## Background
A group of prosthetics clinics fits above-knee amputees, services their legs and pays for the repairs. It needs its own microprocessor prosthetic knee leg, complete from socket to foot. Its wearers walk outdoors, use stairs and ramps, sit, and kneel at work. The first version is for the right side.

## Goals
- Carry a wearer of 125 kg, with the whole weight on heel or toe.
- Resist 100 N m of knee bending at any angle from straight to 90°, yet swing freely in walking.
- Bend to at least 110°, and bear half the wearer's weight on its front when kneeling.
- Keep its support if power fails.
- Run for 24 hours and 5,000 steps on a charge. The wearer changes the battery without tools.
- Let the clinic tilt socket, shin and foot by at least 6° in any direction, and set knee resistance, with the 4 mm hexagon key that it already uses.

## Constraints
- Volume: 1,500 legs a year.
- Cost aim: €4,500 a leg, parts and assembly.
- Mass: at most 3.4 kg with socket and foot.
- Knee unit: at most 260 mm between its upper and lower joint seats, and 85 mm wide, to pass under trousers.
- Knee centre: 480 to 550 mm above the floor, without a different knee or foot.
- Clinic stock to fit: standard four-sided pyramid joints, 30 mm tube, and socket plates with four M6 screws on a 36 mm square.
- Foot: fits a size 26 shoe.
- Environment: -5 to 45 °C, rain, dust, and brief immersion to 0.5 m.
- Structural strength to ISO 10328.

The designer's answer:

## What 125 kg does to a knee
The wearer weighs 1,226 N. With all of it on the toe, 135 mm ahead of the knee axis, the leg sees 1,226 × 0.135 = 166 N m, which forces the knee straight. On the heel, about 35 mm behind, it sees 43 N m, which bends it. The 100 N m asked for covers that and leaves room for stairs. So there are two separate jobs: a brake for 100 N m in bending, and a hard stop for 166 N m the other way.

## Brake the knee, don't drive it
A motor could resist and also lift the wearer. But 100 N m at 5 rad/s is 500 W, and 0.1 s of that on each of 5,000 steps takes 69 Wh. That is a heavy battery and a costly gearbox. Walking needs only resistance that can be switched off, so I use oil and a small valve.

A rotary vane brake would be shorter, but it has long straight edges to seal. A cylinder has round seals that can be bought. It lies inside the shank, between a rotor under the socket and the frame's foot. Its eyes are 180 mm apart with the leg straight, and the knee measures 235 mm between joint seats.

## The lever that sets the oil pressure
The cylinder acts on a 23 mm crank. Its lever is 17 mm straight, 22 mm at 60° and 15.6 mm at 90°. The worst force is therefore 100 / 0.0156 = 6.4 kN. Dead centre lies at 127°, just past the 125° stop, so the brake never reverses. The price is a brake that fades beyond about 100°, when the wearer is seated or kneeling.

If the pressures above and below the piston level out, only the 12 mm rod's area carries the force: 6,400 / 113 = 57 MPa, or 570 bar. The parts round the main oil chamber are sized for that. Tube, gland nut and valve body are of stainless 420, hardened. The tube's 25 mm bore is honed last. Just below its seal groove the wall is 2.5 mm; taken as a free tube, it sees a hoop stress of 318 MPa there, against a yield of about 1,300. The rod seal is only 16 mm outside, which leaves 3.4 mm of wall under the gland thread.

Aluminium 7075 yields at about 500 MPa and would bear that once, but its threads would not last. The thread between tube and valve body carries 57 × (707 - 113) = 34 kN. The body's skirt has 386 mm² there and sees 88 MPa, or about four times as much, 350, at a thread root. Coming and going without end, 7075 stands some 250 and hardened 420, by my estimate, 700. Grease keeps the stance needle's thread from seizing in the steel.

## Stance, swing and a dead battery
Bending pushes the rod into the tube, and the oil that it displaces must reach a reservoir. It passes a notched needle, set by the 4 mm key, or a spool valve that a solenoid opens for swing. A spring of 0.5 to 0.6 N shuts the spool, so a dead battery leaves the knee at stance resistance, unless dirt holds the spool open. The solenoid gives 1.1 N.

Air behind a rubber bladder helps to bring the shank forward. The rod takes 113 mm² × 38 mm = 4.3 ml of its 6.7 ml. On the way back, oil passes a tapered stem inside the rod. Near the end the rod bushing covers the side ports, and a small bleed and two shims slow the landing.

## A stop that bypasses the cylinder
If the piston stopped the knee, 166 N m on a 16.8 mm lever would pull 9.9 kN through the rod. Instead the rotor's nose lands on an acetal pad on a ledge of the frame, centred 25 mm from the axis. The force is 6.6 kN, and the pad sees about 18 MPa. It is changed with the knee bent. At 125° the rotor meets two polyurethane buffers.

## Frame, axle and pivots
The frame is milled from 7075-T6. Die casting would save machining, but common casting alloys yield near 160 MPa, and I estimate 160 to 170 MPa locally at the ledge. The hardened 12 mm axle runs in two lined bushes. Stop force and weight together give at most 7.9 kN, or 37 MPa on the 9 mm that bears in each bush. The lower pivots are two 10 mm pins pressed into the frame. Each carries 3.2 kN and bends at about 140 MPa.

## Steel joints and a cut tube
Titanium joints would weigh 43% less for the same shape. The mass limit allows steel and the cost aim favours it, so pyramids, receivers and load sensor are stainless 420, turned and milled. The load sensor is one piece with the lower pyramid. Its 22 mm neck, bored 14 mm, bends fore and aft at 190 MPa with the wearer on the toe, and gauges front and rear read load and bending.

The pylon is 30 mm aluminium tube, cut to length. The foot is toed out, so a load on the toe acts 138 mm from the tube's axis. With bending and weight together, a 2 mm wall would see 154 MPa; 2.5 mm brings that to 129. It is 104 mm long here, and 77 to 147 mm covers the range of knee heights.

## Foot and socket
An ankle hinge would add wear and service, so carbon springs do the bending. They are bought as a rated pair, which avoids a laminating shop. An EPDM shell gives the foot its shape. The socket differs for every wearer. A laminate needs a cast and hand work; printing in PA12 needs only a scan, but wants a floor 24 mm thick to carry the leg's moment.

## Electronics behind the knee pad
Board and battery sit at the front in a moulded PA6-GF30 housing under a rubber pad. Ribs arch round the battery, so kneeling loads reach the frame and not the cell. The clear lid lets the link lamp show inside the frame.

A swing takes about 0.4 J: a 10 ms pulse at 0.93 A, then 0.3 s at 0.55 A through 4 ohm. That is 0.55 Wh for 5,000 steps. With an estimated 0.7 Wh for electronics, the 2.6 Wh cell should last the day. Three leads run inside the frame or in a groove under its cover, from gauges, angle encoder and solenoid. The solenoid's has slack, because the cylinder rocks.

## Building and opening it
The cylinder is built, filled and charged as a unit, then pinned to the rotor. Both go into the frame from behind; pivot pins follow from the sides, thrust washers from above and the axle from one side. Lid, board and housing go on the front, then pad, cover and battery. The clinic joins foot, pylon, knee and socket and aligns them. Pad and cover peel off for repair, and the lower pins have a thread for a puller.

## Check against the brief
The changes called for below aren't in the model that follows. Each guards against a fall or a burst, so all of them hold up its release.

- **125 kg and ISO 10328:** missed. The ledge and rotor lie near the fatigue strength of 7075, and the printed socket floor is also close to its limit. All three must be made thicker, by as much as the standard's loads demand. The stress that those loads cause in each has to be worked out first, and the thicker leg then tested.
- **100 N m to 90°:** to be tested. The worst case is 6.4 kN and 570 bar. By the sum above, the hardened tube and valve body bear it without end at their thread roots; the cylinder has to show it under pulsing pressure.
- **Free swing:** to be tested, with the spool open, its strainer fitted and cold oil.
- **Bend:** met, 125° with the socket set straight, against 110° asked. Socket and shin both tilted 7° the wrong way leave 125 - 14 = 111°.
- **Kneeling on 613 N:** to be tested.
- **Support without power:** missed. Without current the spring shuts the spool, but it has only 0.5 to 0.6 N, and dirt in the oil could hold the spool open. A fine strainer must guard its ports, and a stiffer spring shut it on what slips through; that takes a stronger solenoid and more of the battery. Mesh, spring and solenoid have to be worked out together, so that the knee still swings freely, and tried with dirty oil.
- **24 hours and 5,000 steps:** to be tested. The estimate is 1.25 of 2.6 Wh, with less to spare in the cold. A spring and solenoid of twice the force would make it about 2 × 0.55 + 0.7 = 1.8 Wh.
- **Battery change without tools:** met, with the knee bent, by a push-in cap with lift tabs.
- **Alignment:** met, 7° at each joint against 6°.
- **4 mm key:** met for alignment, stance and extension. The air charge needs a pump.
- **Mass:** to be tested on the scale. The estimate is about 3.26 kg. Of that, 63 × 4.9 g = 0.31 kg is the price of steel instead of aluminium for 63 cm³ of the cylinder. It leaves 0.14 kg for the thicker sections, relief valve and solenoid.
- **Knee size:** met, 235 mm between seats where 260 is allowed, and about 75 mm wide over the cover where 85 is.
- **Knee centre 480 to 550 mm:** met, by tube length; 507 mm as drawn.
- **Clinic stock:** met, with standard pyramids, 30 mm tube and M6 on a 36 mm square.
- **Size 26 shoe:** to be tested. At about 250 mm the shell goes in, but its hold in the shoe has to be tried.
- **Temperature, dust and immersion:** to be tested.
- **€4,500 and 1,500 legs a year:** not costed. Parts and assembly have to be priced at that volume, and the machine hours for milling and socket printing worked out. Steel joints, bought foot springs, a printed socket and the absence of a motor keep the cost down; the hardened cylinder parts add to it, and the relief valve and stronger solenoid will add more.

Two more points stay open. Reed and shims are 0.3 mm strip, stiff enough to open late. Before release, their thickness has to be worked out from the oil's flow as the knee straightens. There is no relief valve or oil filter, so clean filling matters. Protection from overload is missed: the valve body must get a relief valve, strained like the spool, that opens just above 570 bar, since a stumble, or the short lever in deep bending, can load the oil harder. Its seat, its spring and its place among the other ports have to be worked out.

design.py (build123d, millimetres) builds the pieces and their assembly, and ends with product, the parts list, where each made piece names the folder of its shop programs. Its other words: bodies: what moves as one, the first standing still; joins: how the copies of a body hold; joints: a tree, each at 0 in the pose drawn; after: joints that move first; holds_by: the pair that keeps a setting, or hand, or load; lifts_off: kept on by its weight, or free to be pulled out; lifted: off the floor for this move; stops: copies that meet at the end of a range; loops: pins that close a linkage; followers: pushed along until they touch; springs: their two ends; cables: drawn only; order: each copy with the way it comes from, and how far; show: about six seconds of the product at work; stands: false if it is held, hung or bolted down; mounted: what a wall, door or bench holds; comes_out: pulls right out; carries: the load of its use; yearly: how many are made in a year; spec: the ratings, loads, sizes and flows of such a product; turn: leaves its place by turning; drives: what moves each axis; tolerances: datums, sizes and fits that matter, by piece. Part 1 of 4:

FILE: design.py
"""Microprocessor prosthetic knee leg: socket, hydraulic knee, pylon and sprung foot, for a right leg."""

import functools
import math
from bisect import bisect
from collections import namedtuple
from itertools import accumulate

from build123d import *


# ---------------------------------------------------------------- the leg, above the floor
KNEE_Z = 507
KNEE_BUILD = 235  # from dome seat to dome seat
TOP_SEAT_Z = KNEE_Z + 30
LOW_SEAT_Z = TOP_SEAT_Z - KNEE_BUILD
ANKLE_SEAT_Z = 164
TOE_OUT = 14
FLEXION = 125
ALIGNMENT = 7  # tilt of a pyramid joint, in any direction

# ---------------------------------------------------------------- four-sided pyramid and receiver (modular standard); z = 0 is the receiver's rim
DOME_R, DOME_D, DOME_FOOT = 25, 33, -3
SEAT_D, RECEIVER_BORE = 31, 27
DOME_CENTRE = -math.sqrt(DOME_R**2 - (SEAT_D / 2) ** 2)
PYRAMID_ROOT, PYRAMID_TOP, PYRAMID_NECK, PYRAMID_D, UNDERCUT, ROOT_R = 3, 13.5, 12, 18.8, 14, 1.6
TENON_D, TENON_W, TENON_L, TENON_PLAY, TENON_GAP, MORTISE_R = 32, 20, 7, 0.1, 0.3, 3.5  # the flats square a pyramid and carry the leg's twist
TENON_SCREW_X, TENON_SCREW_Y, TENON_GRIP, CORE_D, CORE_L = 10.75, 5.5, 8, 14, 6.5  # four M5 from below draw the dome's foot onto its seat
SET_D, SET_L, SET_BEARS, SET_MOUTH = 8, 14, 9.5, 12.2
RIM_D, LOBE_H = 35, 12
SCALLOP_R, SCALLOP_AT = 14, 31.3
CLAMP_D, CLAMP_L, TUBE_SEAT = 34, 46, 17
PYLON_D, PYLON_WALL = 30, 2.5  # 30 mm modular tube, heavy duty
PYLON_L = LOW_SEAT_Z - ANKLE_SEAT_Z - 2 * TUBE_SEAT
LUG_W, LUG_D, LUG_FROM, LUG_TO, LUG_FILLET, PINCH_Y = 16, 53, 34, 44, 2.5, 21
SLIT_W, SAW_D, SAW_AT = 1.5, 50, (37.5, 35)  # the slit ends in the curve of its saw
PLATE_W, PLATE_FROM, PLATE_TO, PLATE_CORNER, PLATE_HOLES = 48, 16, 22, 7, 36  # four-hole plate, M6 on a 36 square

# ---------------------------------------------------------------- frame; z = 0 is its base
BASE_Z = 320
AXIS_H = KNEE_Z - BASE_Z
# height, half width, front, widest at, back, fullness in front and behind
FRAME_ROWS = [(0, 24, -24, 0, 24, 2, 2), (15, 24, -24.5, 1, 25, 2.1, 2.3), (30, 24, -25.5, 3, 26, 2.3, 2.6), (50, 25, -27.5, 6, 30, 2.5, 3), (85, 29, -32, 10, 38, 2.8, 3),
              (110, 34, -35, 12, 42, 2.9, 3), (127, 35.5, -37, 12, 44, 2.9, 3), (150, 35, -38.5, 12, 44, 2.9, 3), (175, 34.3, -39, 12, 44, 2.9, 3), (212, 34, -39, 12, 44, 2.9, 3)]
EAR_R, EAR_GAP = 20.5, 42
BACK_EDGE = [(EAR_R, AXIS_H), (19, 152), (23, 100), (19, 45), (27, 6)]  # y, height
CHANNEL_R = 17
CHANNEL = [(48, 3.2, -6.5), (122, 11.5, -15), (142, 11.5, -15)]  # height, half width and y of the centres of its rounds
WEB_BACK, WEB_FRONT, EAR_FROM = -19.5, -23.5, 140
LEDGE_BACK, LEDGE_FOOT, LEDGE_ROUND, LEDGE_FILLET = -12.6, 189, 10, 3  # the bar between the ears that carries the extension stop
BAY_W, BAY_FOOT, BAY_ROUND = 57.6, 141, 23
WINDOW_TOP, WINDOW_FOOT, WINDOW_TOP_W, WINDOW_FOOT_W, WINDOW_R, WINDOW_ARCH, WINDOW_FLOOR = 123.5, 43, 33, 15.5, 6, 90, -12
FORK_W, FORK_FOOT, FORK_TOP, FORK_FLOOR, FORK_R = 28.6, 10.3, 48, -16, 5
PIVOT_Y, PIVOT_H, PIVOT_D, PIVOT_X = 2, 22, 10, 23.2
KEEPER_H, KEEPER_D, KEEPER_T = 32, 11.8, 1  # the flange of an ISO 7380-2 M5 screw laps over the end of each pivot pin
SLOT_Y, SLOT_W, SLOT_FROM, SLOT_TO = -2.5, 17, 97, 168  # lightening slots under the cover
GROOVE_W, GROOVE_X = 3.5, 30.6  # way of the angle sensor's lead
CAP_D, CAP_X, CAP_T, CAP_SCREWS = 27, 32.5, 3.5, 10.4
SENSOR_SCREW_R, PILOT_D, PILOT_H, PILOT_DEEP, LEAD_Y, PLUG_WAY, SHEATH_D, SHEATH_L = 17, 22, 1.5, 8, -16.5, 6.5, 3.5, 36
LAMP_X, LAMP_H, SIGHT_D = 18, 167, 3  # the link lamp shines into the frame
SOUNDER_X, SOUNDER_H, SOUNDER_W, SOUNDER_RECESS = -9.6, 174.2, 11, 0.5
KEY_WAY_H, KEY_WAY_D, SOUND_D, VENT_D, VENT_T = 172, 10, 4, 8, 0.25  # the way to the axle's set screw also lets the sounder be heard
SHEATH_GRIP, HOLDER_Y, HOLDER_H, HOLDER_W, HOLDER_T = 0.3, -8, 90, 8, 3.4  # hold of the leads

# ---------------------------------------------------------------- soft covers
COVER_GAP, COVER_T = 0.1, 1.6
COVER_VEE = [(0, 9.5), (6.5, 12), (14, 22.5), (23, 36), (32, 46)]  # x, height
COVER_SHOULDER = [(10, 92), (17, 96), (21.5, 92.5), (27, 86), (40, 83)]  # x, height
STRIPE_FRONT = [(-30, 86), (-18, 87.5), (-13, 97), (-14, 108), (-19, 124), (-19, 138), (-16, 160), (-20, 187), (-20, 215)]  # y, height
STRIPE_BACK = [(-3, -2), (1, 45), (6, 85), (8, 110), (8, 215)]  # y, height
COVER_TOP, STUD_X, STUD_H = 206.5, 33.5, (124, 145)
BAND_ROWS = [(24.2, 0), (23.3, -8), (19.2, -15.5)]  # radius, height
BAND_T = 1.8
# height, half width, front, fullness
PAD_ROWS = [(138, 28, -38.5, 2), (150, 28, -42.5, 2.3), (168, 28, -46.5, 2.7), (190, 28, -48, 2.8), (216, 28, -46.5, 2.8)]
PAD_T, PAD_TOP = 2.6, 213

# ---------------------------------------------------------------- electronics
HOUSING_WALL, LID_T = 2, 1.5
GASKET_T, GASKET_W, GASKET_SQUEEZE, LIP_W = 2, 2.8, 0.65, 1  # the housing's rim stands on the lid's lip
GASKET_EDGE = LIP_W + 0.1
LID_Y = WEB_FRONT - LID_T
RIM_Y = LID_Y - GASKET_T + GASKET_SQUEEZE
POST_D, POST_H, BOARD_T = 5, 4, 1
BOARD_Y = LID_Y - POST_H
WELL_D, WELL_WALL, WELL_FLOOR, SEAL_WASHER_D, SEAL_WASHER_T, LID_SEAL_D, LID_SEAL_DEEP = 4.8, 1.2, 1.5, 4.5, 0.3, 4.9, 0.8
WELL_Y = BOARD_Y - BOARD_T - WELL_FLOOR
BOARD_W, BOARD_FOOT, BOARD_TOP = 43, 158, 209
BOARD_SCREWS = [(x, h) for x in (-18, 18) for h in (176, 199)]
LID_SCREW, GROMMETS, GROMMET_D = (0, 148), [(-12, 151.5), (12, 151.5)], 6
GROMMET_BORE, GROMMET_OD, GROMMET_FLANGE = 4, 9, 1.5
CELL_W, CELL_T, CELL_L, CELL_FOOT, CELL_KEY, MOUTH_PLAY = 28, 7, 36, 174, 3.5, 0.5  # a cut corner lets the battery in one way only
CELL_Y = BOARD_Y - BOARD_T - 0.4 - CELL_T / 2
CONTACT_X, CONTACT_H, RIB_T, MOULD_DRAFT = 5, 3, 1.2, 1
ARCH_H, ARCH_T, ARCH_GAP = (176, 187.5, 199), 1.6, 0.8  # ribs that carry a kneeling wearer round the battery
BATTERY_CAP_T, TAB_X = 2.5, 13

# ---------------------------------------------------------------- rotor and axle; the origin is on the knee axis
CRANK, CRANK_UP = 23, 38  # the lever is 17 straight, 22 at 60 degrees and 16 at 90; dead centre lies at 127, beyond the range
CRANK_Y, CRANK_Z = CRANK * math.cos(math.radians(CRANK_UP)), CRANK * math.sin(math.radians(CRANK_UP))
ROTOR_W, ROTOR_HALF, ROTOR_FRONT, ROTOR_UNDER, ROTOR_FILLET, HUB_R, HUB_FRONT, CRANK_R = 38.8, 17, -11.5, -4, 5, 10.5, 12.2, 8.1
ROTOR_TOP = TOP_SEAT_Z + DOME_FOOT - KNEE_Z
CLEVIS_W, CLEVIS_FLOOR, CLEVIS_TOP, CLEVIS_R = 12.4, 9, 23.5, 3.3
HEAD_WAY = 9  # slots for the pyramid's screws
AXLE_D, AXLE_L, AXLE_FLAT, FLAT_W, FLAT_DOWN, AXLE_BORE, AXLE_BORE_L = 12, 62, 5.4, 10, 35, 6, 54
KNEE_BUSH_OD, KNEE_BUSH_L, THRUST_D, THRUST_T = 14, 10, 24, 1.5
PIN_D, PIN_L, PIN_SEAT, BUSH_OD = 8, 36, 5 / 16 * 25.4, 10
F7 = 0.03  # wrapped bushes, ISO 3547, sit in H7 seats of their nominal size and take shafts this much under
MAGNET_D, MAGNET_H, ENCODER_D, ENCODER_POCKET, ENCODER_T, ENCODER_X = 6, 2.5, 13, 13.5, 2.2, 31.8
MAGNET_CUP_D, MAGNET_CUP_H = 9, 3.5
BUFFER_W, BUFFER_T, BUFFER_X, STOP_FROM, STOP_TO = 10, 2, 11.4, 15, 28  # flat faces of the rotor meet the buffers, this far below the axis
REST_UP, REST_FROM, REST_TO, REST_W, REST_T = 45, 19.5, 30.5, 35.5, 3  # the straight knee rests on a pad that lies along a radius: 18 MPa with the wearer on the toe
REST_PEG_D, REST_PEG_L, REST_PEG_X, REST_HOLE_Y, REST_SCREW, REST_SCREW_SUNK = 3, 2, 10.5, 2, 2, 0.4  # the holes lie where the ledge is least stressed

# ---------------------------------------------------------------- load sensor, in one piece with the lower pyramid; z as for a pyramid
SENSOR_D, SENSOR_FLANGE, NECK_D, NECK_BORE, NECK_R, HEAD_NOTCH = 44, 4, 22, 14, 2.5, 7.4
SENSOR_BASE = LOW_SEAT_Z - BASE_Z
NECK_FOOT = SENSOR_BASE + SENSOR_FLANGE
GAUGE_W, GAUGE_L, GAUGE_T, GAUGE_Z, POTTING_D = 6, 5, 0.3, (NECK_FOOT + DOME_FOOT) / 2, 26.4

# ---------------------------------------------------------------- cylinder, fully out; z runs up the rod from the lower pivot, y to the rear
EYES = math.hypot(CRANK_Y - PIVOT_Y, AXIS_H + CRANK_Z - PIVOT_H)
LEAN = math.degrees(math.asin((CRANK_Y - PIVOT_Y) / EYES))
STROKE = EYES - math.hypot(PIVOT_Y, AXIS_H - PIVOT_H) + CRANK
EYE_W, EYE_T, EYE_TOP, EYE_BLOCK_W, EYE_LUG_R, EYE_BUSH_OD, EYE_BUSH_L = 28, 20, 9, 18, 7.5, 12, 8
CAM_Z, CAM_D, CAM_LOBE, CAM_THROW, CAM_GROOVE, DIAL_D, DIAL_T = -4, 7, 6, 0.3, 4, 11, 2  # friction holds so small a throw against the oil
KEY, KEY_AF, KEY_DEEP = 4, 4.05, 3.2  # sockets for a 4 mm hexagon key
TICKS, TICK_L, TICK_W, TICK_DEEP = 10, 1.5, 1.2, 0.3
ROD_D, ROD_FOOT, ROD_THREAD, ROD_RELIEF_R, ROD_SHOULDER, ROD_NECK, ROD_TOP = 12, 0, 10, 0.6, 69, 8, 86
ROD_BORE, SIDE_PORT, THROAT_D, BLEED_D, BLEED_Z, BALL_SEAT, BALL_PIN = 6, 62, 2.5, 0.8, 67.7, 72.5, 76.3
STEM_LAND, STEM_D, STEM_NECK, STEM_SEAL, STEM_BACKUP, STEM_GAP = 5.96, 5.9, 3.8, 5, 0.7, 0.85  # the cam narrows the gap at the throat to 0.25
GLAND_D, GLAND_FACE_D, GLAND_FOOT, GLAND_TAPER, GLAND_TOP, GLAND_THREAD, GLAND_RELIEF_R, GLAND_PINS = 27, 23.5, 48, 3, 60.5, 24, 1, 20  # in deep flexion the nut enters the frame's fork
WIPER_D, WIPER_H, WIPER_LIP_D, WIPER_LIP_T, SEAL_D, SEAL_H = 16, 1.85, 14.6, 0.6, 16, 4.5  # a slim rod seal leaves a stout wall under the gland thread and eases the thrust on the nut
TUBE_NECK, TUBE_FOOT, TUBE_FLOOR, TUBE_D, BORE_D, TUBE_AF, TUBE_FLATS = 53.5, 61.5, 67, 34, 25, 30, 66
TUBE_THREAD, TUBE_PITCH, TUBE_NOSE, NOSE_FROM, FLARE_D, FLARE_FROM = 33, 1.5, 30, 117, 37.5, 96  # the seal is ahead of the thread, which stays dry
SHELL_CORNER, SHELL_RELIEF_W, SHELL_RELIEF_R, HONE_RELIEF = 2, 3, 1.2, 4  # every corner that the oil's pressure opens is round
GUIDE_OD, GUIDE_L = 14, 8
CUP_D, CUP_FOOT, CUP_TOP, BUMPER_D, BUMPER_BORE = 22.5, 68, 70.5, 20.5, 14.5  # the bumper only quiets the landing; it has room to bulge, and the rim never lands
PISTON_STEP, PISTON_FOOT, PISTON_TOP, SHIM_SEAT, PISTON_RECESS, PISTON_LAND = 74, 78.7, 86, 82.3, 20.4, 24.6
RING_SMALL, RING_LARGE, RING_D, RING_SEAT, RING_RECESS, RING_LIFT, RING_SEAL, LIP_SEAL, LIP_SEAL_H = 13, 16, 22, 20.6, 0.3, 0.4, 72.05, 75.7, 2
WAVE_OD, WAVE_ID, WAVE_T, WAVE_H = 21.6, 17.8, 0.3, 1.5  # wave washer for a 608 bearing, 2.06 high when free: 20 N shut, 34 N open
PISTON_SEAL, GLIDE_W, GLIDE_T = 83.5, 3.2, 0.7
FLEX_PORT_R, CUSHION_PORT_R, CUSHION_Z, GALLERY_W, GALLERY_DEEP = 9.1, 6.4, 80.2, 1.6, 0.5
SHIM_D, SHIM_T, NUT_AF, NUT_H, NUT_COLLAR = 15.5, 0.3, 7 / 16 * 25.4, 3, 10.6
BODY_D, BODY_FOOT, CEILING, BODY_TOP, TUBE_SEAL, TUBE_BACKUP = 40, 103, 124.5, 149.5, 120.5, 1
BOSS_W, BOSS_H, BOSS_Y, BOSS_FILLET, VALVE_Z = 29, 16, 23, 5, 132
RESERVOIR_D, RESERVOIR_FLOOR, BEAD_D, BEAD_H, BLADDER_T, BLADDER_CORNER, BLADDER_LIFT = 29, 138.5, 31.2, 1.3, 1, 4, 1.5  # 1.4 ml of oil lies under the bladder
FILL_Y, FILL_Z, FILL_WASHER_D, FILL_WASHER_T = 19.5, 144, 6, 0.5
SPOOL_X, SPOOL_D, SPOOL_FROM, SPOOL_TO, SPOOL_WAIST, SPOOL_VENT, SPOOL_STROKE = -6, 5, -9.5, 5.5, (-4.45, 2.5), 1.6, 0.8
VENT_SLOT_W, VENT_SLOT_DEEP = 1.2, 0.8  # keeps the plunger from capping the vent
SLEEVE_D, SLEEVE_FROM, SLEEVE_TO, INLET_Y, INLET_D, OUTLET_Y = 9, -11, 6, -5.5, 1.6, 0
SPRING_D, SPRING_WIRE, SPRING_FLOOR, SPRING_FREE = 3.6, 0.25, -15.5, 10  # 0.5 N shut, 0.6 N open
COIL_D, COIL_SEAL_Y, COIL_LEAD_Y, COIL_MOUTH_D, COIL_MOUTH_Y = 11, 12, 19, 12.5, 16.5  # the mouth lets the O-ring pass the lead's hole
STANCE_X, STANCE_THREAD, STANCE_PITCH, STANCE_BORE, STANCE_SEAT_D, STANCE_END, STANCE_SEAL = 8, 8, 0.75, 6, 2.5, 21.5, 7.95
STANCE_MOUTH_D, SEAL_LEAD, SEAL_LEAD_R = 6.6, 20, 1  # lead-in for the needle's O-ring, ISO 3601-2; fully open, the ring's groove stays below it
NOTCH_SLOPE, STANCE_DIP, STANCE_COLLAR = 0.15, 2.75, 7  # a turn deepens the notch at the seat by 0.11
REED_X, REED_PORT_Y, REED_PORT_R, REED_SCREW_Y, REED_POCKET_W, REED_SEAT = 2.5, -6.5, 1.5, 3, 7, 127
BEZEL_T, BEZEL_HOLE, BEZEL_TICKS, BEZEL_SCREWS = 3.5, 5.5, range(-90, 91, 45), [(1.7, -4.3), (1.7, 4.3)]
HEAD_TOP, HEAD_NECK, HEAD_FILLET, HEAD_BALL_R, HEAD_W, HEAD_SCREW_R, HEAD_SEAT, HUB_GAP = 157.5, 11, 4, 8.5, 12, 17.7, 152.1, 0.8
AIR_D, AIR_Z, AIR_TOP, AIR_NECK_D, AIR_NECK_TOP = 22, 153.8, 151.9, 6, 166  # 6.7 ml of air, of which the rod takes 2.5 at 60 degrees and 4.3 in all
AIR_TURN, AIR_SEAT = -60, 18  # the air valve looks aside, clear of the socket adapter in deep flexion

# ---------------------------------------------------------------- foot, toes toward -y; z = 0 is the floor
ANKLE_W, ANKLE_FRONT, ANKLE_BACK, ANKLE_CORNER, ANKLE_FOOT = 38, -26, 20, 12, 113
NOSE_TOP, NOSE_H, NOSE_R = -18, 141, 30
ANKLE_TOP = ANKLE_SEAT_Z + DOME_FOOT
KEEL_END, KEEL_SLOPE, KEEL_T, ANKLE_BOLT = (-19.2, 139.8), 45, 12, 18.5
KEEL_RUN, KEEL_BOW, KEEL_FALL, KEEL_SOLE, KEEL_ROCKER, KEEL_TIP = 57, 31, 15, 112, 141, 21
KEEL_PAD, KEEL_BOW_T, KEEL_LAP_T = 32, 9, 6  # the toe gives 25 mm under the wearer
KEEL_TOE_W, KEEL_TIP_T, HEEL_T, HEEL_W, HEEL_BOLTS, HEEL_BOLT_X = 53, 4, 5, 38, 88, 10
HEEL_LAP, HEEL_BOW, HEEL_TURN, HEEL_TAIL = (70, 102), 200, 18, 49
KEEL_TOE_R, HEEL_END_R, TOE_POCKET, HEEL_LOCK = 22, 16, 8, 3  # the last two: how far the shell reaches over the springs
WEDGE_W, WEDGE_FROM, WEDGE_TO, WEDGE_WRAP = 36, 5, 36, 33  # along the heel spring's tail, and degrees up the keel's bow
KEEL_FLARE, SPLIT_L, SPLIT_W, END_GAP = (-35, -105), 45, 4.5, 0.2
SHELL_TOP, SHELL_BEAD, SHELL_BEAD_H = 92, 1.5, 4
SHELL_T, SOLE_T, SOCK_T = 2.1, 4, 1.7  # sides and arch are thin enough to be peeled off the core
SOLE_ARCH, SOLE_BLEND = (-90, 0), 20
SOCK_CUFF = [(91, -58, 47, 26.5), (96, -28, 43, 25), (103, 4, 35, 23)]  # height, front, back, half width
# y and z on the heel and sole, y and z on the instep, outer and inner side, widest at this share from the sole, fullness below and above
SHELL_ROWS = [(52, 96, -70, 96, -31, 31, 0.5, 2.5, 2.3), (54, 72, -79, 85, -32, 31, 0.47, 2.5, 2.35), (60, 52, -86, 76, -34, 32, 0.42, 2.6, 2.4), (64, 34, -91, 68, -35, 33, 0.38, 2.7, 2.35),
              (56, 19, -94, 62, -35, 33, 0.35, 2.7, 2.2), (30, 14, -97, 57, -35, 33, 0.33, 2.7, 2.05), (-20, 13, -101, 51, -35, 34, 0.33, 2.7, 1.9), (-65, 7, -109, 44, -37, 35, 0.34, 2.9, 1.9),
              (-105, 1.2, -121, 37, -39, 39, 0.38, 3.1, 2), (-135, 0, -138, 29, -36, 39, 0.45, 3.1, 2.3), (-157, 2, -158, 22.5, -27, 36, 0.5, 3, 2.6), (-176, 6, -176, 17.5, -6, 29, 0.5, 2.6, 2.6)]
TOES = [(22, -187, 10.5, 17), (5, -185, 8, 22), (-8, -178, 7.5, 23), (-19.5, -168, 7, 20), (-30, -156, 6.5, 15)]  # x, tip, radius, height of the root
TOE_L, TOE_LIFT, TOE_TAPER = 46, 4.5, 12

# ---------------------------------------------------------------- socket; z = 0 is the top dome seat
# height, half width, front, widest at, back, fullness in front and behind
SOCKET_ROWS = [(-16, 44, -46, -10, 24, 2.4, 2.5), (-2, 50.5, -54, -10, 26, 2.4, 2.5), (12, 52.5, -57, -10, 27, 2.4, 2.6), (24, 53.5, -59, -10, 28, 2.4, 2.8), (36, 55, -60, -8, 39.5, 2.3, 2.6),
               (55, 57, -62, -5, 54, 2.2, 2.3), (105, 64, -68, -2, 64, 2.1, 2.1), (185, 74, -76, 0, 74, 2.1, 2.1), (275, 82, -84, 0, 82, 2.1, 2.1)]
SOCKET_WALL, SKIRT_WALL, SOCKET_FLOOR, SOCKET_PLATE_W, SOCKET_PLATE_T = 5, 4, 24, 54, 4  # the floor carries the leg's moment into the wall
FLOOR_SEAL_D, FLOOR_SEAL_DEEP, PRINT_PLAY = 12, 2, 0.4
ARCH = [(0, 1), (18, -1), (32, -6.5), (42, -11), (48, -8), (56, 4)]  # x, height
TUNNEL_W, KEY_HOLE_D = 79, 5.5
BRIM, BRIM_R = [(-95, 268), (-45, 262), (10, 232), (60, 218), (95, 220)], 2  # x, height
VALVE_X, VALVE_H, VALVE_D = 64, 70, 16

BOTTOM = (Align.CENTER, Align.CENTER, Align.MIN)
UP, DOWN, LEFT, RIGHT, FORE, AFT = (0, 0, 1), (0, 0, -1), (-1, 0, 0), (1, 0, 0), (0, -1, 0), (0, 1, 0)
COARSE = {2: 0.4, 2.5: 0.45, 3: 0.5, 4: 0.7, 5: 0.8, 6: 1, 8: 1.25, 10: 1.5}
POINT = 0.5 / math.tan(math.radians(59))  # height of a drill's point, in diameters
REAM_STOCK, REAM_SHORT, RELIEF_W, RELIEF_RAMP = 0.2, 0.7, 2, 30


# ================================================================ sketches, lofts and holes
def sin(degrees):
    return math.sin(math.radians(degrees))


def cos(degrees):
    return math.cos(math.radians(degrees))


def tan(degrees):
    return math.tan(math.radians(degrees))


Corner = namedtuple("Corner", "u v radius")


def outline(plane, *points):
    """A closed sketch. A point with a third number is reached by an arc of that radius, a list of points by a spline; a Corner is filleted."""
    with BuildSketch(plane) as sketch:
        with BuildLine():
            here = points[0]
            for step in (*points[1:], points[0]):
                if isinstance(step, list):
                    Spline(here, *step)
                    step = step[-1]
                elif len(step) == 3 and not isinstance(step, Corner):
                    RadiusArc(here, step[:2], step[2])
                elif math.dist(here, step[:2]) > 1e-6:
                    Line(here, step[:2])
                here = step[:2]
        make_face()
        for u, v, radius in (step for step in points if isinstance(step, Corner)):
            fillet(sketch.vertices().sort_by_distance((u, v, 0))[0], radius)
    return sketch.sketch


def half_section(*points):
    """Radius and height of a turned piece."""
    return outline(Plane.XZ, *points)


def groove(d, root, at, width):
    """The four corners of a groove, going up the outside."""
    return [(d / 2, at - width / 2), (root / 2, at - width / 2), (root / 2, at + width / 2), (d / 2, at + width / 2)]


def run_out(d, root, end, shoulder, radius):
    """The relief from a thread's end to its shoulder: a ramp and a round corner."""
    ramp = math.copysign(abs(d - root) / 2 / tan(RELIEF_RAMP), shoulder - end)
    return [(d / 2, end), (root / 2, end + ramp), Corner(root / 2, shoulder, radius)]


def both_sides(points):
    """Points right of the middle, with their mirror images, from left to right."""
    return [(-x, z) for x, z in points[::-1] if x] + list(points)


def front_plane(y):
    """Sketch in x and z; extrudes forward."""
    return Plane.XZ.offset(-y)


def slot_sketch(plane, x, foot, top, width):
    with BuildSketch(plane) as sketch:
        SlotCenterPoint((x, (foot + top) / 2), (x, top - width / 2), width)
    return sketch.sketch


def hoop(py, pz, qy, qz, x0, x1, widest, full_p, full_q, count):
    """The two halves of a section from p to q in the side view and x0 to x1 across. Fullness 2 is an ellipse, 3 is nearly square."""
    p, q = Vector(0, py, pz), Vector(0, qy, qz)
    middle, fine = p + (q - p) * widest, []
    for k in range(361):
        end, n = (q, full_q) if k < 180 else (p, full_p)
        along, across = abs(cos(k / 2)), abs(sin(k / 2))
        r = (along**n + across**n) ** (-1 / n)
        fine.append(middle + (end - middle) * (along * r) + Vector((x1 - x0) / 2 * across * r, 0, 0))
    run = [0, *accumulate((b - a).length for a, b in zip(fine, fine[1:]))]
    spots = [(bisect(run, s := run[-1] * k / count) - 1, s) for k in range(1, count)]
    side = [fine[i] + (fine[i + 1] - fine[i]) * ((s - run[i]) / (run[i + 1] - run[i])) for i, s in spots]
    ways = [Vector(way * run[-1] / count, 0, 0) for way in (1, -1)]
    halves = [[q, *side, p], [Vector(-v.X, v.Y, v.Z) for v in (p, *side[::-1], q)]]
    return [Edge.make_spline([v + Vector((x0 + x1) / 2, 0, 0) for v in points], ways[::k], parameters=list(range(count + 1)), scale=False) for points, k in zip(halves, (1, -1))]


def even(rows, count):
    """Rows at even steps, on curves that pass through the given ones and never overshoot them."""
    steps = [math.dist(a[:6], b[:6]) for a, b in zip(rows, rows[1:])]
    rates = [[(v - u) / h for u, v in zip(a, b)] for a, b, h in zip(rows, rows[1:], steps)]
    slopes = [rates[0], *([2 * p * q / (p + q) if p * q > 0 else 0 for p, q in zip(a, b)] for a, b in zip(rates, rates[1:])), rates[-1]]
    out = []
    for i in range(count):
        s, k = i * sum(steps) / (count - 1), 0
        while k < len(steps) - 1 and s > steps[k]:
            s, k = s - steps[k], k + 1
        t, h = s / steps[k], steps[k]
        out.append([(1 + 2 * t) * (1 - t) ** 2 * a + t * (1 - t) ** 2 * h * p + t * t * (3 - 2 * t) * b + t * t * (t - 1) * h * q for a, b, p, q in zip(rows[k], rows[k + 1], slopes[k], slopes[k + 1])])
    return out


def inset(rows, wall):
    """The rows of the room inside a wall; a negative wall gives a skin outside."""
    out = []
    for k, row in enumerate(rows):
        before, after = rows[max(k - 1, 0)], rows[min(k + 1, len(rows) - 1)]
        way = Vector(row[2] - row[0], row[3] - row[1]).normalized()
        moves = [Vector(after[i] - before[i], after[i + 1] - before[i + 1]) for i in (0, 2)]
        rises = [abs(m.cross(way).Z) for m in moves]
        p, q = (wall * min(m.length / rise, 3.5) for m, rise in zip(moves, rises))
        rise = rises[0] + (rises[1] - rises[0]) * row[6]
        left, right = (wall * math.hypot(1, (after[i] - before[i]) / rise) for i in (4, 5))
        out.append([row[0] + way.X * p, row[1] + way.Y * p, row[2] - way.X * q, row[3] - way.Y * q, row[4] + left, row[5] - right, *row[6:]])
    return out


def upright(rows):
    """Rows of a body that stands along z, as hoops."""
    return [(front, h, back, h, -half, half, (widest - front) / (back - front), n_front, n_back) for h, half, front, widest, back, n_front, n_back in rows]


def lofted(rows, count=12):
    return Solid.make_loft([Wire([half.trim(t, t + 0.5) for half in hoop(*row, count) for t in (0, 0.5)]) for row in rows])


Bore = namedtuple("Bore", "kind at along d depth pitch lead", defaults=(0, 0))


def drilled(at, along, d, depth):
    return Bore("drill", at, along, d, depth)


def flat_bottomed(at, along, d, depth):
    return Bore("flat", at, along, d, depth)


def bored(at, along, d, depth):
    return Bore("bore", at, along, d, depth, 0, 0.4)


def reamed(at, along, d, depth, lead=0.4):
    return Bore("ream", at, along, d, depth, 0, lead)


def tapped(at, along, d, depth, pitch=0):
    return Bore("tap", at, along, d, depth, pitch or COARSE[d])


def countersunk(at, along, d, depth, head):
    return Bore("drill", at, along, d, depth, 0, (head - d) / 2)


def pilot(hole):
    """Diameter and full depth of the drill that opens a hole."""
    if hole.kind == "tap":
        core = hole.d - hole.pitch
        return round(core * 20) / 20 if core < 3 else round(core + 0.01, 1), hole.depth + 1.6 * hole.pitch
    return (round(hole.d - (REAM_STOCK if hole.d <= 13 else 0.5), 1), hole.depth + REAM_SHORT) if hole.kind == "ream" else (hole.d, hole.depth)


def sink(holes):
    """Cuts a table of holes into the piece that is being built."""
    for hole in holes:
        d, depth = pilot(hole)
        flat = hole.kind in ("flat", "bore")
        mouth = [(0, 0), (hole.d / 2 + hole.lead, 0), (hole.d / 2, hole.lead)]
        shape = half_section(*mouth, (hole.d / 2, hole.depth), (d / 2, hole.depth), (d / 2, depth), (0, depth + (0 if flat else POINT * d)))
        add(Plane(hole.at, z_dir=hole.along) * Solid.revolve(shape.face(), 360, Axis.Z), mode=Mode.SUBTRACT)


def hexagon(plane, across, depth):
    with BuildSketch(plane) as sketch:
        RegularPolygon(across / 2, 6, major_radius=False)
    extrude(sketch.sketch, -depth, mode=Mode.SUBTRACT)


def ring(inside, outside, height):
    with BuildPart() as part:
        with BuildSketch():
            Circle(outside / 2)
            Circle(inside / 2, mode=Mode.SUBTRACT)
        extrude(amount=height)
    return part.part


def around(count, radius, start=0):
    return [(radius * cos(start + 360 * k / count), radius * sin(start + 360 * k / count)) for k in range(count)]


# ================================================================ pyramid joints and pylon
def dome(r):
    return DOME_CENTRE + math.sqrt(DOME_R**2 - r**2)


def pyramid_face(z):
    return PYRAMID_NECK / 2 + (z - PYRAMID_ROOT) * tan(UNDERCUT)


def set_screw_line(turn, out):
    """A point on a set screw's axis, this far out from the pyramid, and the way in."""
    r, z = pyramid_face(SET_BEARS) + out * cos(UNDERCUT), SET_BEARS - out * sin(UNDERCUT)
    return (r * cos(turn), r * sin(turn), z), (-cos(UNDERCUT) * cos(turn), -cos(UNDERCUT) * sin(turn), sin(UNDERCUT))


SIDES = {"left": 0, "rear": 90, "right": 180, "front": 270}
LOBE_R = RIM_D / 2 + LOBE_H * tan(UNDERCUT)
SET_HOLES = [tapped(*set_screw_line(turn, SET_MOUTH), SET_D, 10) for turn in SIDES.values()]
RECEIVER_MOUTH = [(RECEIVER_BORE / 2, dome(RECEIVER_BORE / 2)), (SEAT_D / 2, 0, DOME_R), (RIM_D / 2, 0), (LOBE_R, LOBE_H)]
PINCH_Z = (LUG_FROM + LUG_TO) / 2
PINCH_HOLES = [drilled((LUG_W / 2, PINCH_Y, PINCH_Z), LEFT, 5.5, LUG_W / 2 - 0.6), tapped((0, PINCH_Y, PINCH_Z), LEFT, 5, LUG_W / 2 + 2)]
PLATE_SCREWS = [(x, y) for x in (-PLATE_HOLES / 2, PLATE_HOLES / 2) for y in (-PLATE_HOLES / 2, PLATE_HOLES / 2)]
ADAPTER_HOLES = [tapped((x, y, PLATE_TO), DOWN, 6, PLATE_TO - PLATE_FROM + 2.2) for x, y in PLATE_SCREWS]
DOME_AND_POST = [(DOME_D / 2, DOME_FOOT), (DOME_D / 2, dome(DOME_D / 2)), (math.sqrt(DOME_R**2 - (PYRAMID_ROOT - DOME_CENTRE) ** 2), PYRAMID_ROOT, -DOME_R), (PYRAMID_D / 2, PYRAMID_ROOT),
                 (PYRAMID_D / 2, PYRAMID_TOP - 0.5), (PYRAMID_D / 2 - 0.5, PYRAMID_TOP), (0, PYRAMID_TOP)]
ROOT_RUN = ROOT_R / tan((90 - UNDERCUT) / 2)  # from the neck's corner to the ends of its fillet
FLANK_FOOT = PYRAMID_ROOT + ROOT_RUN * cos(UNDERCUT)
TENON_END = DOME_FOOT - TENON_L
TENON_SCREWS = [(x, y) for x in (-TENON_SCREW_X, TENON_SCREW_X) for y in (-TENON_SCREW_Y, TENON_SCREW_Y)]
TENON_HOLES = [tapped((x, y, TENON_END), UP, 5, 7.3) for x, y in TENON_SCREWS]
PYRAMID_CORE = drilled((0, 0, TENON_END), UP, CORE_D, CORE_L)


def flanks():
    """Cuts the four faces into the piece that is being built."""
    toe, top = (PYRAMID_NECK / 2 + ROOT_RUN, PYRAMID_ROOT), PYRAMID_TOP + 1
    for turn in SIDES.values():
        flank = outline(Plane.XZ.rotated((0, 0, turn)), toe, (DOME_R, PYRAMID_ROOT), (DOME_R, top), (pyramid_face(top), top), (pyramid_face(FLANK_FOOT), FLANK_FOOT), (*toe, -ROOT_R))
        extrude(flank, DOME_R, both=True, mode=Mode.SUBTRACT)


def pyramid_section():
    r = TENON_D / 2
    return half_section((0, TENON_END), (r - 0.5, TENON_END), (r, TENON_END + 0.5), (r, DOME_FOOT), *DOME_AND_POST)


def make_pyramid():
    with BuildPart() as pyramid:
        revolve(pyramid_section(), Axis.Z)
        with Locations((0, TENON_W / 2 + 5, TENON_END), (0, -TENON_W / 2 - 5, TENON_END)):
            Box(TENON_D, 10, TENON_L, align=BOTTOM, mode=Mode.SUBTRACT)
        sink([PYRAMID_CORE, *TENON_HOLES])
        flanks()
    return pyramid.part


MORTISE_DEEP, SCREW_SEAT = TENON_L + TENON_GAP, TENON_L + TENON_GRIP


def mortise(top):
    with BuildSketch(Plane.XY.offset(top)) as sketch:
        RectangleRounded(TENON_D + TENON_PLAY, TENON_W + TENON_PLAY, MORTISE_R)
    return sketch.sketch


def mortise_holes(top):
    return [drilled((x, y, top - MORTISE_DEEP), DOWN, 5.3, TENON_GRIP) for x, y in TENON_SCREWS]


SCALLOPS = around(4, SCALLOP_AT, 45)


def scallops(height):
    with Locations(*SCALLOPS):
        Cylinder(SCALLOP_R, height, align=BOTTOM, mode=Mode.SUBTRACT)


def clamp_section():
    r, bore = CLAMP_D / 2, PYLON_D / 2
    return half_section(*RECEIVER_MOUTH, (r, LOBE_H + 3.5), (r, LUG_FROM), (LUG_D / 2, LUG_FROM), (LUG_D / 2, LUG_TO), (r, LUG_TO), (r, CLAMP_L - 0.5), (r - 0.5, CLAMP_L),
                        (bore + 0.5, CLAMP_L), (bore, CLAMP_L - 0.5), (bore, TUBE_SEAT), (RECEIVER_BORE / 2, TUBE_SEAT))


def round_with_lug(z, d, width, reach, radius):
    """A round with a lug to the rear, blended into it."""
    with BuildSketch(Plane.XY.offset(z)) as sketch:
        Circle(d / 2)
        Rectangle(width, reach, align=(Align.CENTER, Align.MIN))
        fillet(sketch.vertices().filter_by(lambda v: abs(abs(v.X) - width / 2) < 0.01 and v.Y < reach - 0.1), radius)
    return sketch.sketch


def make_tube_clamp():
    with BuildPart() as clamp:
        revolve(clamp_section(), Axis.Z)
        with BuildSketch(Plane.XY.offset(LUG_FROM)):
            Circle(LUG_D)
            add(round_with_lug(0, CLAMP_D, LUG_W, LUG_D, LUG_FILLET), mode=Mode.SUBTRACT)
        extrude(amount=LUG_TO - LUG_FROM, mode=Mode.SUBTRACT)
        scallops(LOBE_H + 4)
        extrude(slot_sketch(Plane.YZ, SAW_AT[0], SAW_AT[1] - SAW_D / 2, CLAMP_L + SAW_D, SAW_D), SLIT_W / 2, both=True, mode=Mode.SUBTRACT)
        sink(SET_HOLES + PINCH_HOLES)
    return clamp.part


def adapter_section():
    corner = (PLATE_W / 2 - PLATE_CORNER) * math.sqrt(2) + PLATE_CORNER + 0.2
    return half_section(*RECEIVER_MOUTH, (LOBE_R, PLATE_FROM), (corner, PLATE_FROM), (corner, PLATE_TO), (RECEIVER_BORE / 2, PLATE_TO))


def plate_plan():
    with BuildSketch() as sketch:
        RectangleRounded(PLATE_W, PLATE_W, PLATE_CORNER)
    return sketch.sketch


def make_socket_adapter():
    with BuildPart() as adapter:
        revolve(adapter_section(), Axis.Z)
        extrude(plate_plan(), PLATE_TO, mode=Mode.INTERSECT)
        scallops(PLATE_FROM)
        sink(SET_HOLES + ADAPTER_HOLES)
    return adapter.part


def make_pylon():
    r, bore = PYLON_D / 2 - 0.02, PYLON_D / 2 - PYLON_WALL
    with BuildPart() as pylon:
        revolve(half_section((bore, 0), (r - 0.5, 0), (r, 0.5), (r, PYLON_L - 0.5), (r - 0.5, PYLON_L), (bore, PYLON_L)), Axis.Z)
    return pylon.part


# ================================================================ frame and its covers
@functools.cache
def shank_form(wall=0):
    return lofted(inset(even(upright(FRAME_ROWS), 20), wall))


def window(y, more=0):
    foot, low, top = WINDOW_FOOT_W / 2 + more, WINDOW_FOOT - more, WINDOW_TOP_W / 2 + more
    with BuildSketch(front_plane(y)) as sketch:
        add(outline(Plane.XY, (-foot, low), (foot, low), (top, WINDOW_TOP), (-top, WINDOW_TOP, -WINDOW_ARCH)))
        fillet(sketch.vertices(), WINDOW_R + more)
    return sketch.sketch


def bay(y, less=0):
    """The U of the electronics bay, open at the top."""
    with BuildSketch(front_plane(y)) as sketch:
        with Locations((0, BAY_FOOT + less)):
            Rectangle(BAY_W - 2 * less, 100, align=(Align.CENTER, Align.MIN))
        fillet(sketch.vertices().group_by(Axis.Y)[0], BAY_ROUND - less)
    return sketch.sketch


@functools.cache
def channel():
    """The room for the cylinder, open to the rear, rounded all round."""
    core = Solid.make_loft([Wire.make_polygon([(-half, y, h), (half, y, h), (half, 60, h), (-half, 60, h)]) for h, half, y in CHANNEL], ruled=True).clean()
    return core.offset_3d(None, CHANNEL_R, kind=Kind.ARC)


def side_holes(side):
    inward = (-side, 0, 0)
    return [flat_bottomed((side * 38, 0, AXIS_H), inward, CAP_D + 0.2, 38 - CAP_X),
            reamed((side * CAP_X, 0, AXIS_H), inward, KNEE_BUSH_OD, CAP_X - EAR_GAP / 2 + 1),
            *(tapped((side * CAP_X, y, AXIS_H), inward, 2, 5.3) for y in (-CAP_SCREWS, CAP_SCREWS)),
            flat_bottomed((side * 25, PIVOT_Y, KEEPER_H), inward, KEEPER_D + 0.7, 25 - PIVOT_X),
            tapped((side * PIVOT_X, PIVOT_Y, KEEPER_H), inward, 5, PIVOT_X - FORK_W / 2 + 1.8),
            reamed((side * (PIVOT_X + 1), PIVOT_Y, PIVOT_H), inward, PIVOT_D, PIVOT_X - FORK_W / 2 + 2, 0.8)]


SENSOR_BOLTS = around(6, SENSOR_SCREW_R)
FRAME_HOLES = [*side_holes(1), *side_holes(-1), flat_bottomed((0, 0, 0), UP, PILOT_D, PILOT_DEEP), *(tapped((x, y, 0), UP, 4, 7.3) for x, y in SENSOR_BOLTS),
               drilled((0, LEAD_Y, 0), UP, PLUG_WAY, 39), *(tapped((x, WEB_FRONT, h), AFT, 2, WEB_BACK - WEB_FRONT + 0.9) for x, h in BOARD_SCREWS),
               drilled((LAMP_X, WEB_FRONT, LAMP_H), AFT, SIGHT_D, WEB_BACK - WEB_FRONT + 0.5),
               drilled((0, WEB_FRONT, KEY_WAY_H), AFT, KEY_WAY_D, WEB_BACK - WEB_FRONT + 0.5)]
FRAME_TOP = AXIS_H + EAR_R


def at_rest(out, above):
    """y and z from the knee axis: this far out along the extension stop, and this far above the middle of its pad."""
    return above * sin(REST_UP) - out * cos(REST_UP), above * cos(REST_UP) + out * sin(REST_UP)


REST_NORMAL = (0, *at_rest(0, 1))
REST_SEAT = Plane(Vector(0, *at_rest((REST_FROM + REST_TO) / 2, -REST_T / 2)) + (0, 0, AXIS_H), x_dir=RIGHT, z_dir=REST_NORMAL)
REST_PEGS, INTO_LEDGE = [(-REST_PEG_X, REST_HOLE_Y), (REST_PEG_X, REST_HOLE_Y)], (0, *at_rest(0, -1))
REST_HOLES = [*(drilled(tuple(REST_SEAT.from_local_coords(peg)), INTO_LEDGE, REST_PEG_D, REST_PEG_L + 0.3) for peg in REST_PEGS),
              tapped(tuple(REST_SEAT.from_local_coords((0, REST_HOLE_Y))), INTO_LEDGE, REST_SCREW, 3.1)]


def below_ledge():
    with BuildSketch(front_plane(WEB_BACK)) as sketch:
        with Locations((0, EAR_FROM)):
            Rectangle(EAR_GAP, LEDGE_FOOT - EAR_FROM, align=(Align.CENTER, Align.MIN))
        fillet(sketch.vertices().group_by(Axis.Y)[-1], LEDGE_ROUND)
    return sketch.sketch


def above_ledge():
    with BuildPart() as room:
        with BuildSketch(REST_SEAT):
            Rectangle(EAR_GAP, 2 * (REST_TO - REST_FROM))
        extrude(amount=EAR_R)
        fillet(room.faces().sort_by(Axis((0, 0, 0), REST_NORMAL))[0].edges().filter_by(Axis.X, reverse=True), LEDGE_FILLET)
    return room.part


def behind_frame():
    return outline(Plane.YZ, (-60, FRAME_TOP), (0, FRAME_TOP), (*BACK_EDGE[0], EAR_R), BACK_EDGE[1:], (60, 0), (60, FRAME_TOP + 40), (-60, FRAME_TOP + 40))


def fork():
    with BuildSketch(front_plane(FORK_FLOOR)) as sketch:
        with Locations((0, (FORK_FOOT + FORK_TOP) / 2)):
            RectangleRounded(FORK_W, FORK_TOP - FORK_FOOT, FORK_R)
    return sketch.sketch


def side_slot():
    return slot_sketch(Plane.YZ, SLOT_Y, SLOT_FROM, SLOT_TO, SLOT_W)


def lead_groove():
    return slot_sketch(Plane.YZ.offset(GROOVE_X), SLOT_Y, SLOT_TO - 4, AXIS_H - 4, GROOVE_W)


def make_frame():
    form, room, seat = shank_form(), channel(), above_ledge()
    with BuildPart() as frame:
        add(form)
        extrude(behind_frame(), 50, both=True, mode=Mode.SUBTRACT)
        add(room, mode=Mode.SUBTRACT)
        with Locations((0, LEDGE_BACK, EAR_FROM)):
            Box(EAR_GAP, 80, 80, align=(Align.CENTER, Align.MIN, Align.MIN), mode=Mode.SUBTRACT)
        extrude(below_ledge(), WEB_BACK - LEDGE_BACK, mode=Mode.SUBTRACT)
        add(seat, mode=Mode.SUBTRACT)
        extrude(fork(), -50, mode=Mode.SUBTRACT)
        extrude(bay(WEB_FRONT), 30, mode=Mode.SUBTRACT)
        extrude(window(WINDOW_FLOOR), 40, mode=Mode.SUBTRACT)
        extrude(side_slot(), 50, both=True, mode=Mode.SUBTRACT)
        extrude(lead_groove(), 10, mode=Mode.SUBTRACT)
        sink(FRAME_HOLES + REST_HOLES)
    return frame.part

def make_extension_stop():
    """Takes the forefoot's moment from the rotor straight into the frame, past the cylinder. It is changed with the knee bent."""
    with BuildPart() as stop:
        with BuildSketch():
            RectangleRounded(REST_W, REST_TO - REST_FROM, 1)
        extrude(amount=REST_T, taper=MOULD_DRAFT)
        with BuildSketch():
            with Locations(*REST_PEGS):
                Circle(REST_PEG_D / 2 - 0.15)
        extrude(amount=-REST_PEG_L)
        chamfer(stop.edges().group_by(Axis.Z)[0], 0.4)
        sink([countersunk((0, REST_HOLE_Y, REST_T), DOWN, REST_SCREW + 0.4, REST_T + 0.2, 2.24 * REST_SCREW + 2 * REST_SCREW_SUNK)])  # ISO 10642
    return stop.part


def behind_cover():
    return outline(Plane.YZ, STRIPE_BACK[0], *STRIPE_BACK[1:], (80, STRIPE_BACK[-1][1]), (80, STRIPE_BACK[0][1]))


def make_protective_cover():
    outer, middle, inner = (shank_form(-COVER_GAP - share * COVER_T) for share in (1, 0.5, 0))
    shoulder, vee, stud = both_sides(COVER_SHOULDER), both_sides(COVER_VEE), ring(SLOT_W - 2.4, SLOT_W - 0.4, 4)
    with BuildPart() as studs:  # locate it in the frame's slots
        with Locations(*(Plane((side * STUD_X, SLOT_Y, h), z_dir=(side, 0, 0)) for side in (1, -1) for h in STUD_H)):
            add(stud)
        add(middle, mode=Mode.INTERSECT)
    with BuildPart() as bare:  # where the frame shows, round the window
        extrude(outline(Plane.XZ, shoulder[0], shoulder[1:], (shoulder[-1][0], 220), (shoulder[0][0], 220)), 60)
        extrude(outline(Plane.YZ, STRIPE_FRONT[0], STRIPE_FRONT[1:], (-70, STRIPE_FRONT[-1][1]), (-70, STRIPE_FRONT[0][1])), 50, both=True, mode=Mode.INTERSECT)
    with BuildPart() as cover:
        add(outer)
        extrude(behind_cover(), 50, both=True, mode=Mode.SUBTRACT)
        extrude(outline(Plane.XZ, vee[0], vee[1:], (vee[-1][0], -5), (vee[0][0], -5)), 60, both=True, mode=Mode.SUBTRACT)
        with Locations((0, 0, COVER_TOP)):
            Box(100, 120, 20, align=BOTTOM, mode=Mode.SUBTRACT)
        add(bare.part, mode=Mode.SUBTRACT)
        add(inner, mode=Mode.SUBTRACT)
        extrude(window(0, 0.3), 50, mode=Mode.SUBTRACT)
        with BuildSketch(Plane.YZ):  # round the axle caps
            SlotCenterPoint((15, AXIS_H), (0, AXIS_H), CAP_D + 0.8)
        extrude(amount=50, both=True, mode=Mode.SUBTRACT)
        add(studs.part)
    return cover.part


def make_lower_band():
    (top, _), (waist, middle), (foot, low) = BAND_ROWS
    grip = SENSOR_D / 2 - 0.45
    with BuildPart() as band:
        revolve(half_section((grip, 0), (top, 0), [(waist, middle), (foot, low)], (foot - BAND_T, low), [(waist - BAND_T, middle), (grip, -SENSOR_FLANGE)]), Axis.Z)
    return band.part


# ================================================================ kneeling pad and electronics
@functools.cache
def pad_form(wall=0):
    """Widest a little behind the bay's floor, so that it draws forward."""
    middle = WEB_FRONT + 1.5
    return lofted(inset(even(upright([(h, half, front, middle, 2 * middle - front, n, n) for h, half, front, n in PAD_ROWS]), 10), wall))


def below(top, y):
    """Keeps what lies under this height and ahead of this plane."""
    with Locations((0, y, top)):
        Box(100, 60, 100, align=(Align.CENTER, Align.MAX, Align.MAX), mode=Mode.INTERSECT)


def bay_prism(less):
    """The bay's U, drafted forward."""
    with BuildPart() as prism:
        extrude(bay(WEB_FRONT + 0.5, less), 30, taper=MOULD_DRAFT)
    return prism.part


def make_kneeling_pad():
    outer, inner, rim = pad_form(), pad_form(PAD_T - 0.05), bay_prism(0.2)
    with BuildPart() as pad:
        add(outer)
        below(PAD_TOP, WEB_FRONT)
        add(rim, mode=Mode.INTERSECT)
        add(inner, mode=Mode.SUBTRACT)
    return pad.part


def housing_form(wall):
    """The housing's outside, or with a wall the room in it."""
    form, rim = pad_form(PAD_T + wall), bay_prism(0.3 + wall)
    with BuildPart() as body:
        add(form)
        add(rim, mode=Mode.INTERSECT)
        lean = 30 * tan(MOULD_DRAFT)
        extrude(outline(Plane.YZ, (RIM_Y + bool(wall), PAD_TOP - wall), (RIM_Y - 30, PAD_TOP - wall - lean), (RIM_Y - 30, 100), (RIM_Y + bool(wall), 100)), 40, both=True, mode=Mode.INTERSECT)
    return body.part


def cell_plan(z, more=0):
    with BuildSketch(Plane.XY.offset(z)) as sketch:
        with Locations((0, CELL_Y)):
            Rectangle(CELL_W, CELL_T)
        chamfer(sketch.vertices().group_by(Axis.Y)[0].sort_by(Axis.X)[-1], CELL_KEY)
        fillet(sketch.vertices(), 1)
        if more:
            offset(amount=more)
    return sketch.sketch


def discs(y, spots, d):
    with BuildSketch(front_plane(y)) as sketch:
        with Locations(*spots):
            Circle(d / 2)
    return sketch.sketch


def screw_wells():
    """The housing's screws go in from the front, under the pad."""
    with BuildPart() as wells:
        extrude(discs(WELL_Y, [*BOARD_SCREWS, LID_SCREW], WELL_D), 15, taper=-0.5)
    return wells.part


def arches():
    with BuildPart() as ribs:
        with BuildSketch(front_plane(BOARD_Y - BOARD_T - 0.5)):
            with Locations(*((0, h) for h in ARCH_H)):
                Rectangle(BAY_W, ARCH_T)
        extrude(amount=20, taper=-0.5)
        with BuildSketch(front_plane(BOARD_Y)):
            with Locations((0, ARCH_H[1])):
                Rectangle(CELL_W + 2 * ARCH_GAP, 2 * CELL_L)
        extrude(amount=BOARD_Y - CELL_Y + CELL_T / 2 + ARCH_GAP, taper=0.5, mode=Mode.SUBTRACT)
    return ribs.part


@functools.cache
def housing_room():
    """What the core forms: the room, less bosses and ribs."""
    room, ribs = housing_form(HOUSING_WALL), arches()
    with BuildPart() as core:
        add(room)
        add(ribs, mode=Mode.SUBTRACT)
        extrude(discs(BOARD_Y - BOARD_T, [*BOARD_SCREWS, LID_SCREW], WELL_D + 2 * WELL_WALL), 20, taper=-0.5, mode=Mode.SUBTRACT)
        extrude(discs(BOARD_Y - BOARD_T, [*BOARD_SCREWS, LID_SCREW], 2.4), WELL_FLOOR)
        with BuildSketch(front_plane(BOARD_Y - BOARD_T - 0.2)):  # the shelf under the contacts
            with Locations((0, CELL_FOOT - CONTACT_H - RIB_T / 2 - 0.1)):
                Rectangle(CELL_W - 6, RIB_T)
        extrude(amount=20, taper=-0.5, mode=Mode.SUBTRACT)
        with BuildSketch(front_plane(CELL_Y - CELL_T / 2 - 0.4)):  # rails in front of the battery
            with Locations((-7, CELL_FOOT + 16), (7, CELL_FOOT + 16)):
                Rectangle(RIB_T, 28)
        extrude(amount=10, taper=-MOULD_DRAFT, mode=Mode.SUBTRACT)
    return core.part


def cell_passage(height):
    """What the slide forms, through the top wall."""
    with BuildPart() as passage:
        extrude(cell_plan(PAD_TOP - HOUSING_WALL - 0.6, MOUTH_PLAY), height, taper=-MOULD_DRAFT)
    return passage.part


def make_electronics_housing():
    outer, room, passage, wells = housing_form(0), housing_room(), cell_passage(5), screw_wells()
    with BuildPart() as housing:
        add(outer)
        add(room, mode=Mode.SUBTRACT)
        add(passage, mode=Mode.SUBTRACT)
        add(wells, mode=Mode.SUBTRACT)
    return housing.part


def lid_outline(y, less=0):
    half = PAD_ROWS[0][1] - PAD_T - 0.3 - less
    with BuildSketch(front_plane(y)) as sketch:
        add(Plane.XZ.to_local_coords(bay(0, 0.5 + less)))
        with Locations((0, PAD_TOP - less)):
            Rectangle(2 * half, 100, align=(Align.CENTER, Align.MAX), mode=Mode.INTERSECT)
    return sketch.sketch


def make_housing_lid():
    with BuildPart() as lid:
        extrude(lid_outline(WEB_FRONT), WEB_FRONT - RIM_Y)
        extrude(lid_outline(LID_Y, LIP_W), GASKET_T, mode=Mode.SUBTRACT)  # the lip sets the gasket's squeeze
        extrude(discs(LID_Y, BOARD_SCREWS, POST_D + 0.2), POST_H, taper=MOULD_DRAFT)
        extrude(discs(LID_Y, [LID_SCREW], POST_D + 0.2), POST_H + BOARD_T, taper=MOULD_DRAFT)
        extrude(discs(WEB_FRONT, BOARD_SCREWS, 2.4), LID_T + POST_H, taper=-0.5, mode=Mode.SUBTRACT)
        extrude(discs(BOARD_Y - BOARD_T, [LID_SCREW], 1.8), -5.4, taper=0.5, mode=Mode.SUBTRACT)
        extrude(discs(WEB_FRONT, BOARD_SCREWS, LID_SEAL_D), LID_SEAL_DEEP, mode=Mode.SUBTRACT)
        extrude(discs(WEB_FRONT, GROMMETS, GROMMET_D), LID_T, mode=Mode.SUBTRACT)
        extrude(discs(WEB_FRONT, [(0, KEY_WAY_H)], SOUND_D), LID_T, mode=Mode.SUBTRACT)
        with BuildSketch(front_plane(LID_Y)):
            with Locations((SOUNDER_X, SOUNDER_H)):
                RectangleRounded(SOUNDER_W, SOUNDER_W, 1)
        extrude(amount=-SOUNDER_RECESS, taper=MOULD_DRAFT, mode=Mode.SUBTRACT)
    return lid.part


def make_housing_gasket():
    with BuildPart() as gasket:
        extrude(lid_outline(LID_Y, GASKET_EDGE), GASKET_T)
        extrude(lid_outline(LID_Y, GASKET_EDGE + GASKET_W), GASKET_T, mode=Mode.SUBTRACT)
    return gasket.part


def make_battery_cap():
    half, front = PAD_ROWS[0][1] - 4, PAD_ROWS[-1][2] + 1.5
    with BuildPart() as cap:
        with BuildSketch(Plane.XY.offset(PAD_TOP)) as plate:
            with Locations((0, WEB_FRONT - 1)):
                Rectangle(2 * half, WEB_FRONT - 1 - front, align=(Align.CENTER, Align.MAX))
            fillet(plate.vertices().group_by(Axis.Y)[0], 17)
        extrude(amount=BATTERY_CAP_T, taper=15)
        extrude(cell_plan(PAD_TOP, MOUTH_PLAY + 0.4), CELL_FOOT + CELL_L - PAD_TOP)  # the plug seals the mouth and holds the battery on its contacts
        chamfer(cap.edges().group_by(Axis.Z)[0], 0.8)
        with BuildSketch(Plane.XY.offset(PAD_TOP + BATTERY_CAP_T)):  # lift tabs
            with Locations((-TAB_X, WEB_FRONT - 5), (TAB_X, WEB_FRONT - 5)):
                SlotOverall(9, 2.5)
        extrude(amount=2, taper=5)
    return cap.part


BOARD_L = BOARD_TOP - BOARD_FOOT
BOARD_HOLES = [(-x, h - BOARD_FOOT) for x, h in BOARD_SCREWS]


def make_control_board():
    with BuildPart() as board:
        with BuildSketch():
            Rectangle(BOARD_W, BOARD_L, align=(Align.CENTER, Align.MIN))
            with Locations(*BOARD_HOLES):
                Circle(1.2, mode=Mode.SUBTRACT)
        extrude(amount=BOARD_T)
    return board.part


# ================================================================ rotor, axle and load sensor
ROTOR_HOLES = [reamed((ROTOR_W / 2, 0, 0), LEFT, AXLE_D, ROTOR_W + 1), reamed((ROTOR_W / 2, CRANK_Y, CRANK_Z), LEFT, PIN_SEAT, ROTOR_W + 1), *mortise_holes(ROTOR_TOP),
               tapped((0, -HUB_FRONT * cos(FLAT_DOWN), -HUB_FRONT * sin(FLAT_DOWN)), (0, cos(FLAT_DOWN), sin(FLAT_DOWN)), 5, HUB_FRONT - AXLE_D / 2 + 2.2)]
STOP_Y = WEB_BACK + BUFFER_T
STOP_FACE = [(STOP_Y * cos(FLEXION) + down * sin(FLEXION), STOP_Y * sin(FLEXION) - down * cos(FLEXION)) for down in (STOP_FROM, STOP_TO)]


def rotor_side():
    root = at_rest((REST_T / 2 * sin(REST_UP) - ROTOR_FRONT) / cos(REST_UP), REST_T / 2)
    nose = outline(Plane.XY, (0, ROTOR_TOP), (-ROTOR_HALF, ROTOR_TOP), at_rest(REST_TO + 0.3, REST_T / 2), Corner(*root, ROTOR_FILLET), Corner(ROTOR_FRONT, -HUB_R, HUB_R - 2), (0, -HUB_R))
    with BuildSketch(Plane.YZ) as side:
        with BuildLine():
            CenterArc((CRANK_Y, CRANK_Z), CRANK_R, 0, 360)
            Polyline((ROTOR_HALF, ROTOR_TOP), (0, ROTOR_TOP), (0, ROTOR_UNDER), *STOP_FACE)
        make_hull()
        Circle(HUB_R)
        add(nose)
        fillet(side.vertices().sort_by_distance((HUB_R, ROTOR_UNDER, 0))[0], ROTOR_FILLET)
    return side.sketch


def head_ways():
    with BuildSketch(Plane.XY.offset(ROTOR_TOP - SCREW_SEAT)) as sketch:
        with Locations((-TENON_SCREW_X, 0), (TENON_SCREW_X, 0)):
            SlotCenterToCenter(2 * TENON_SCREW_Y, HEAD_WAY, rotation=90)
    return sketch.sketch
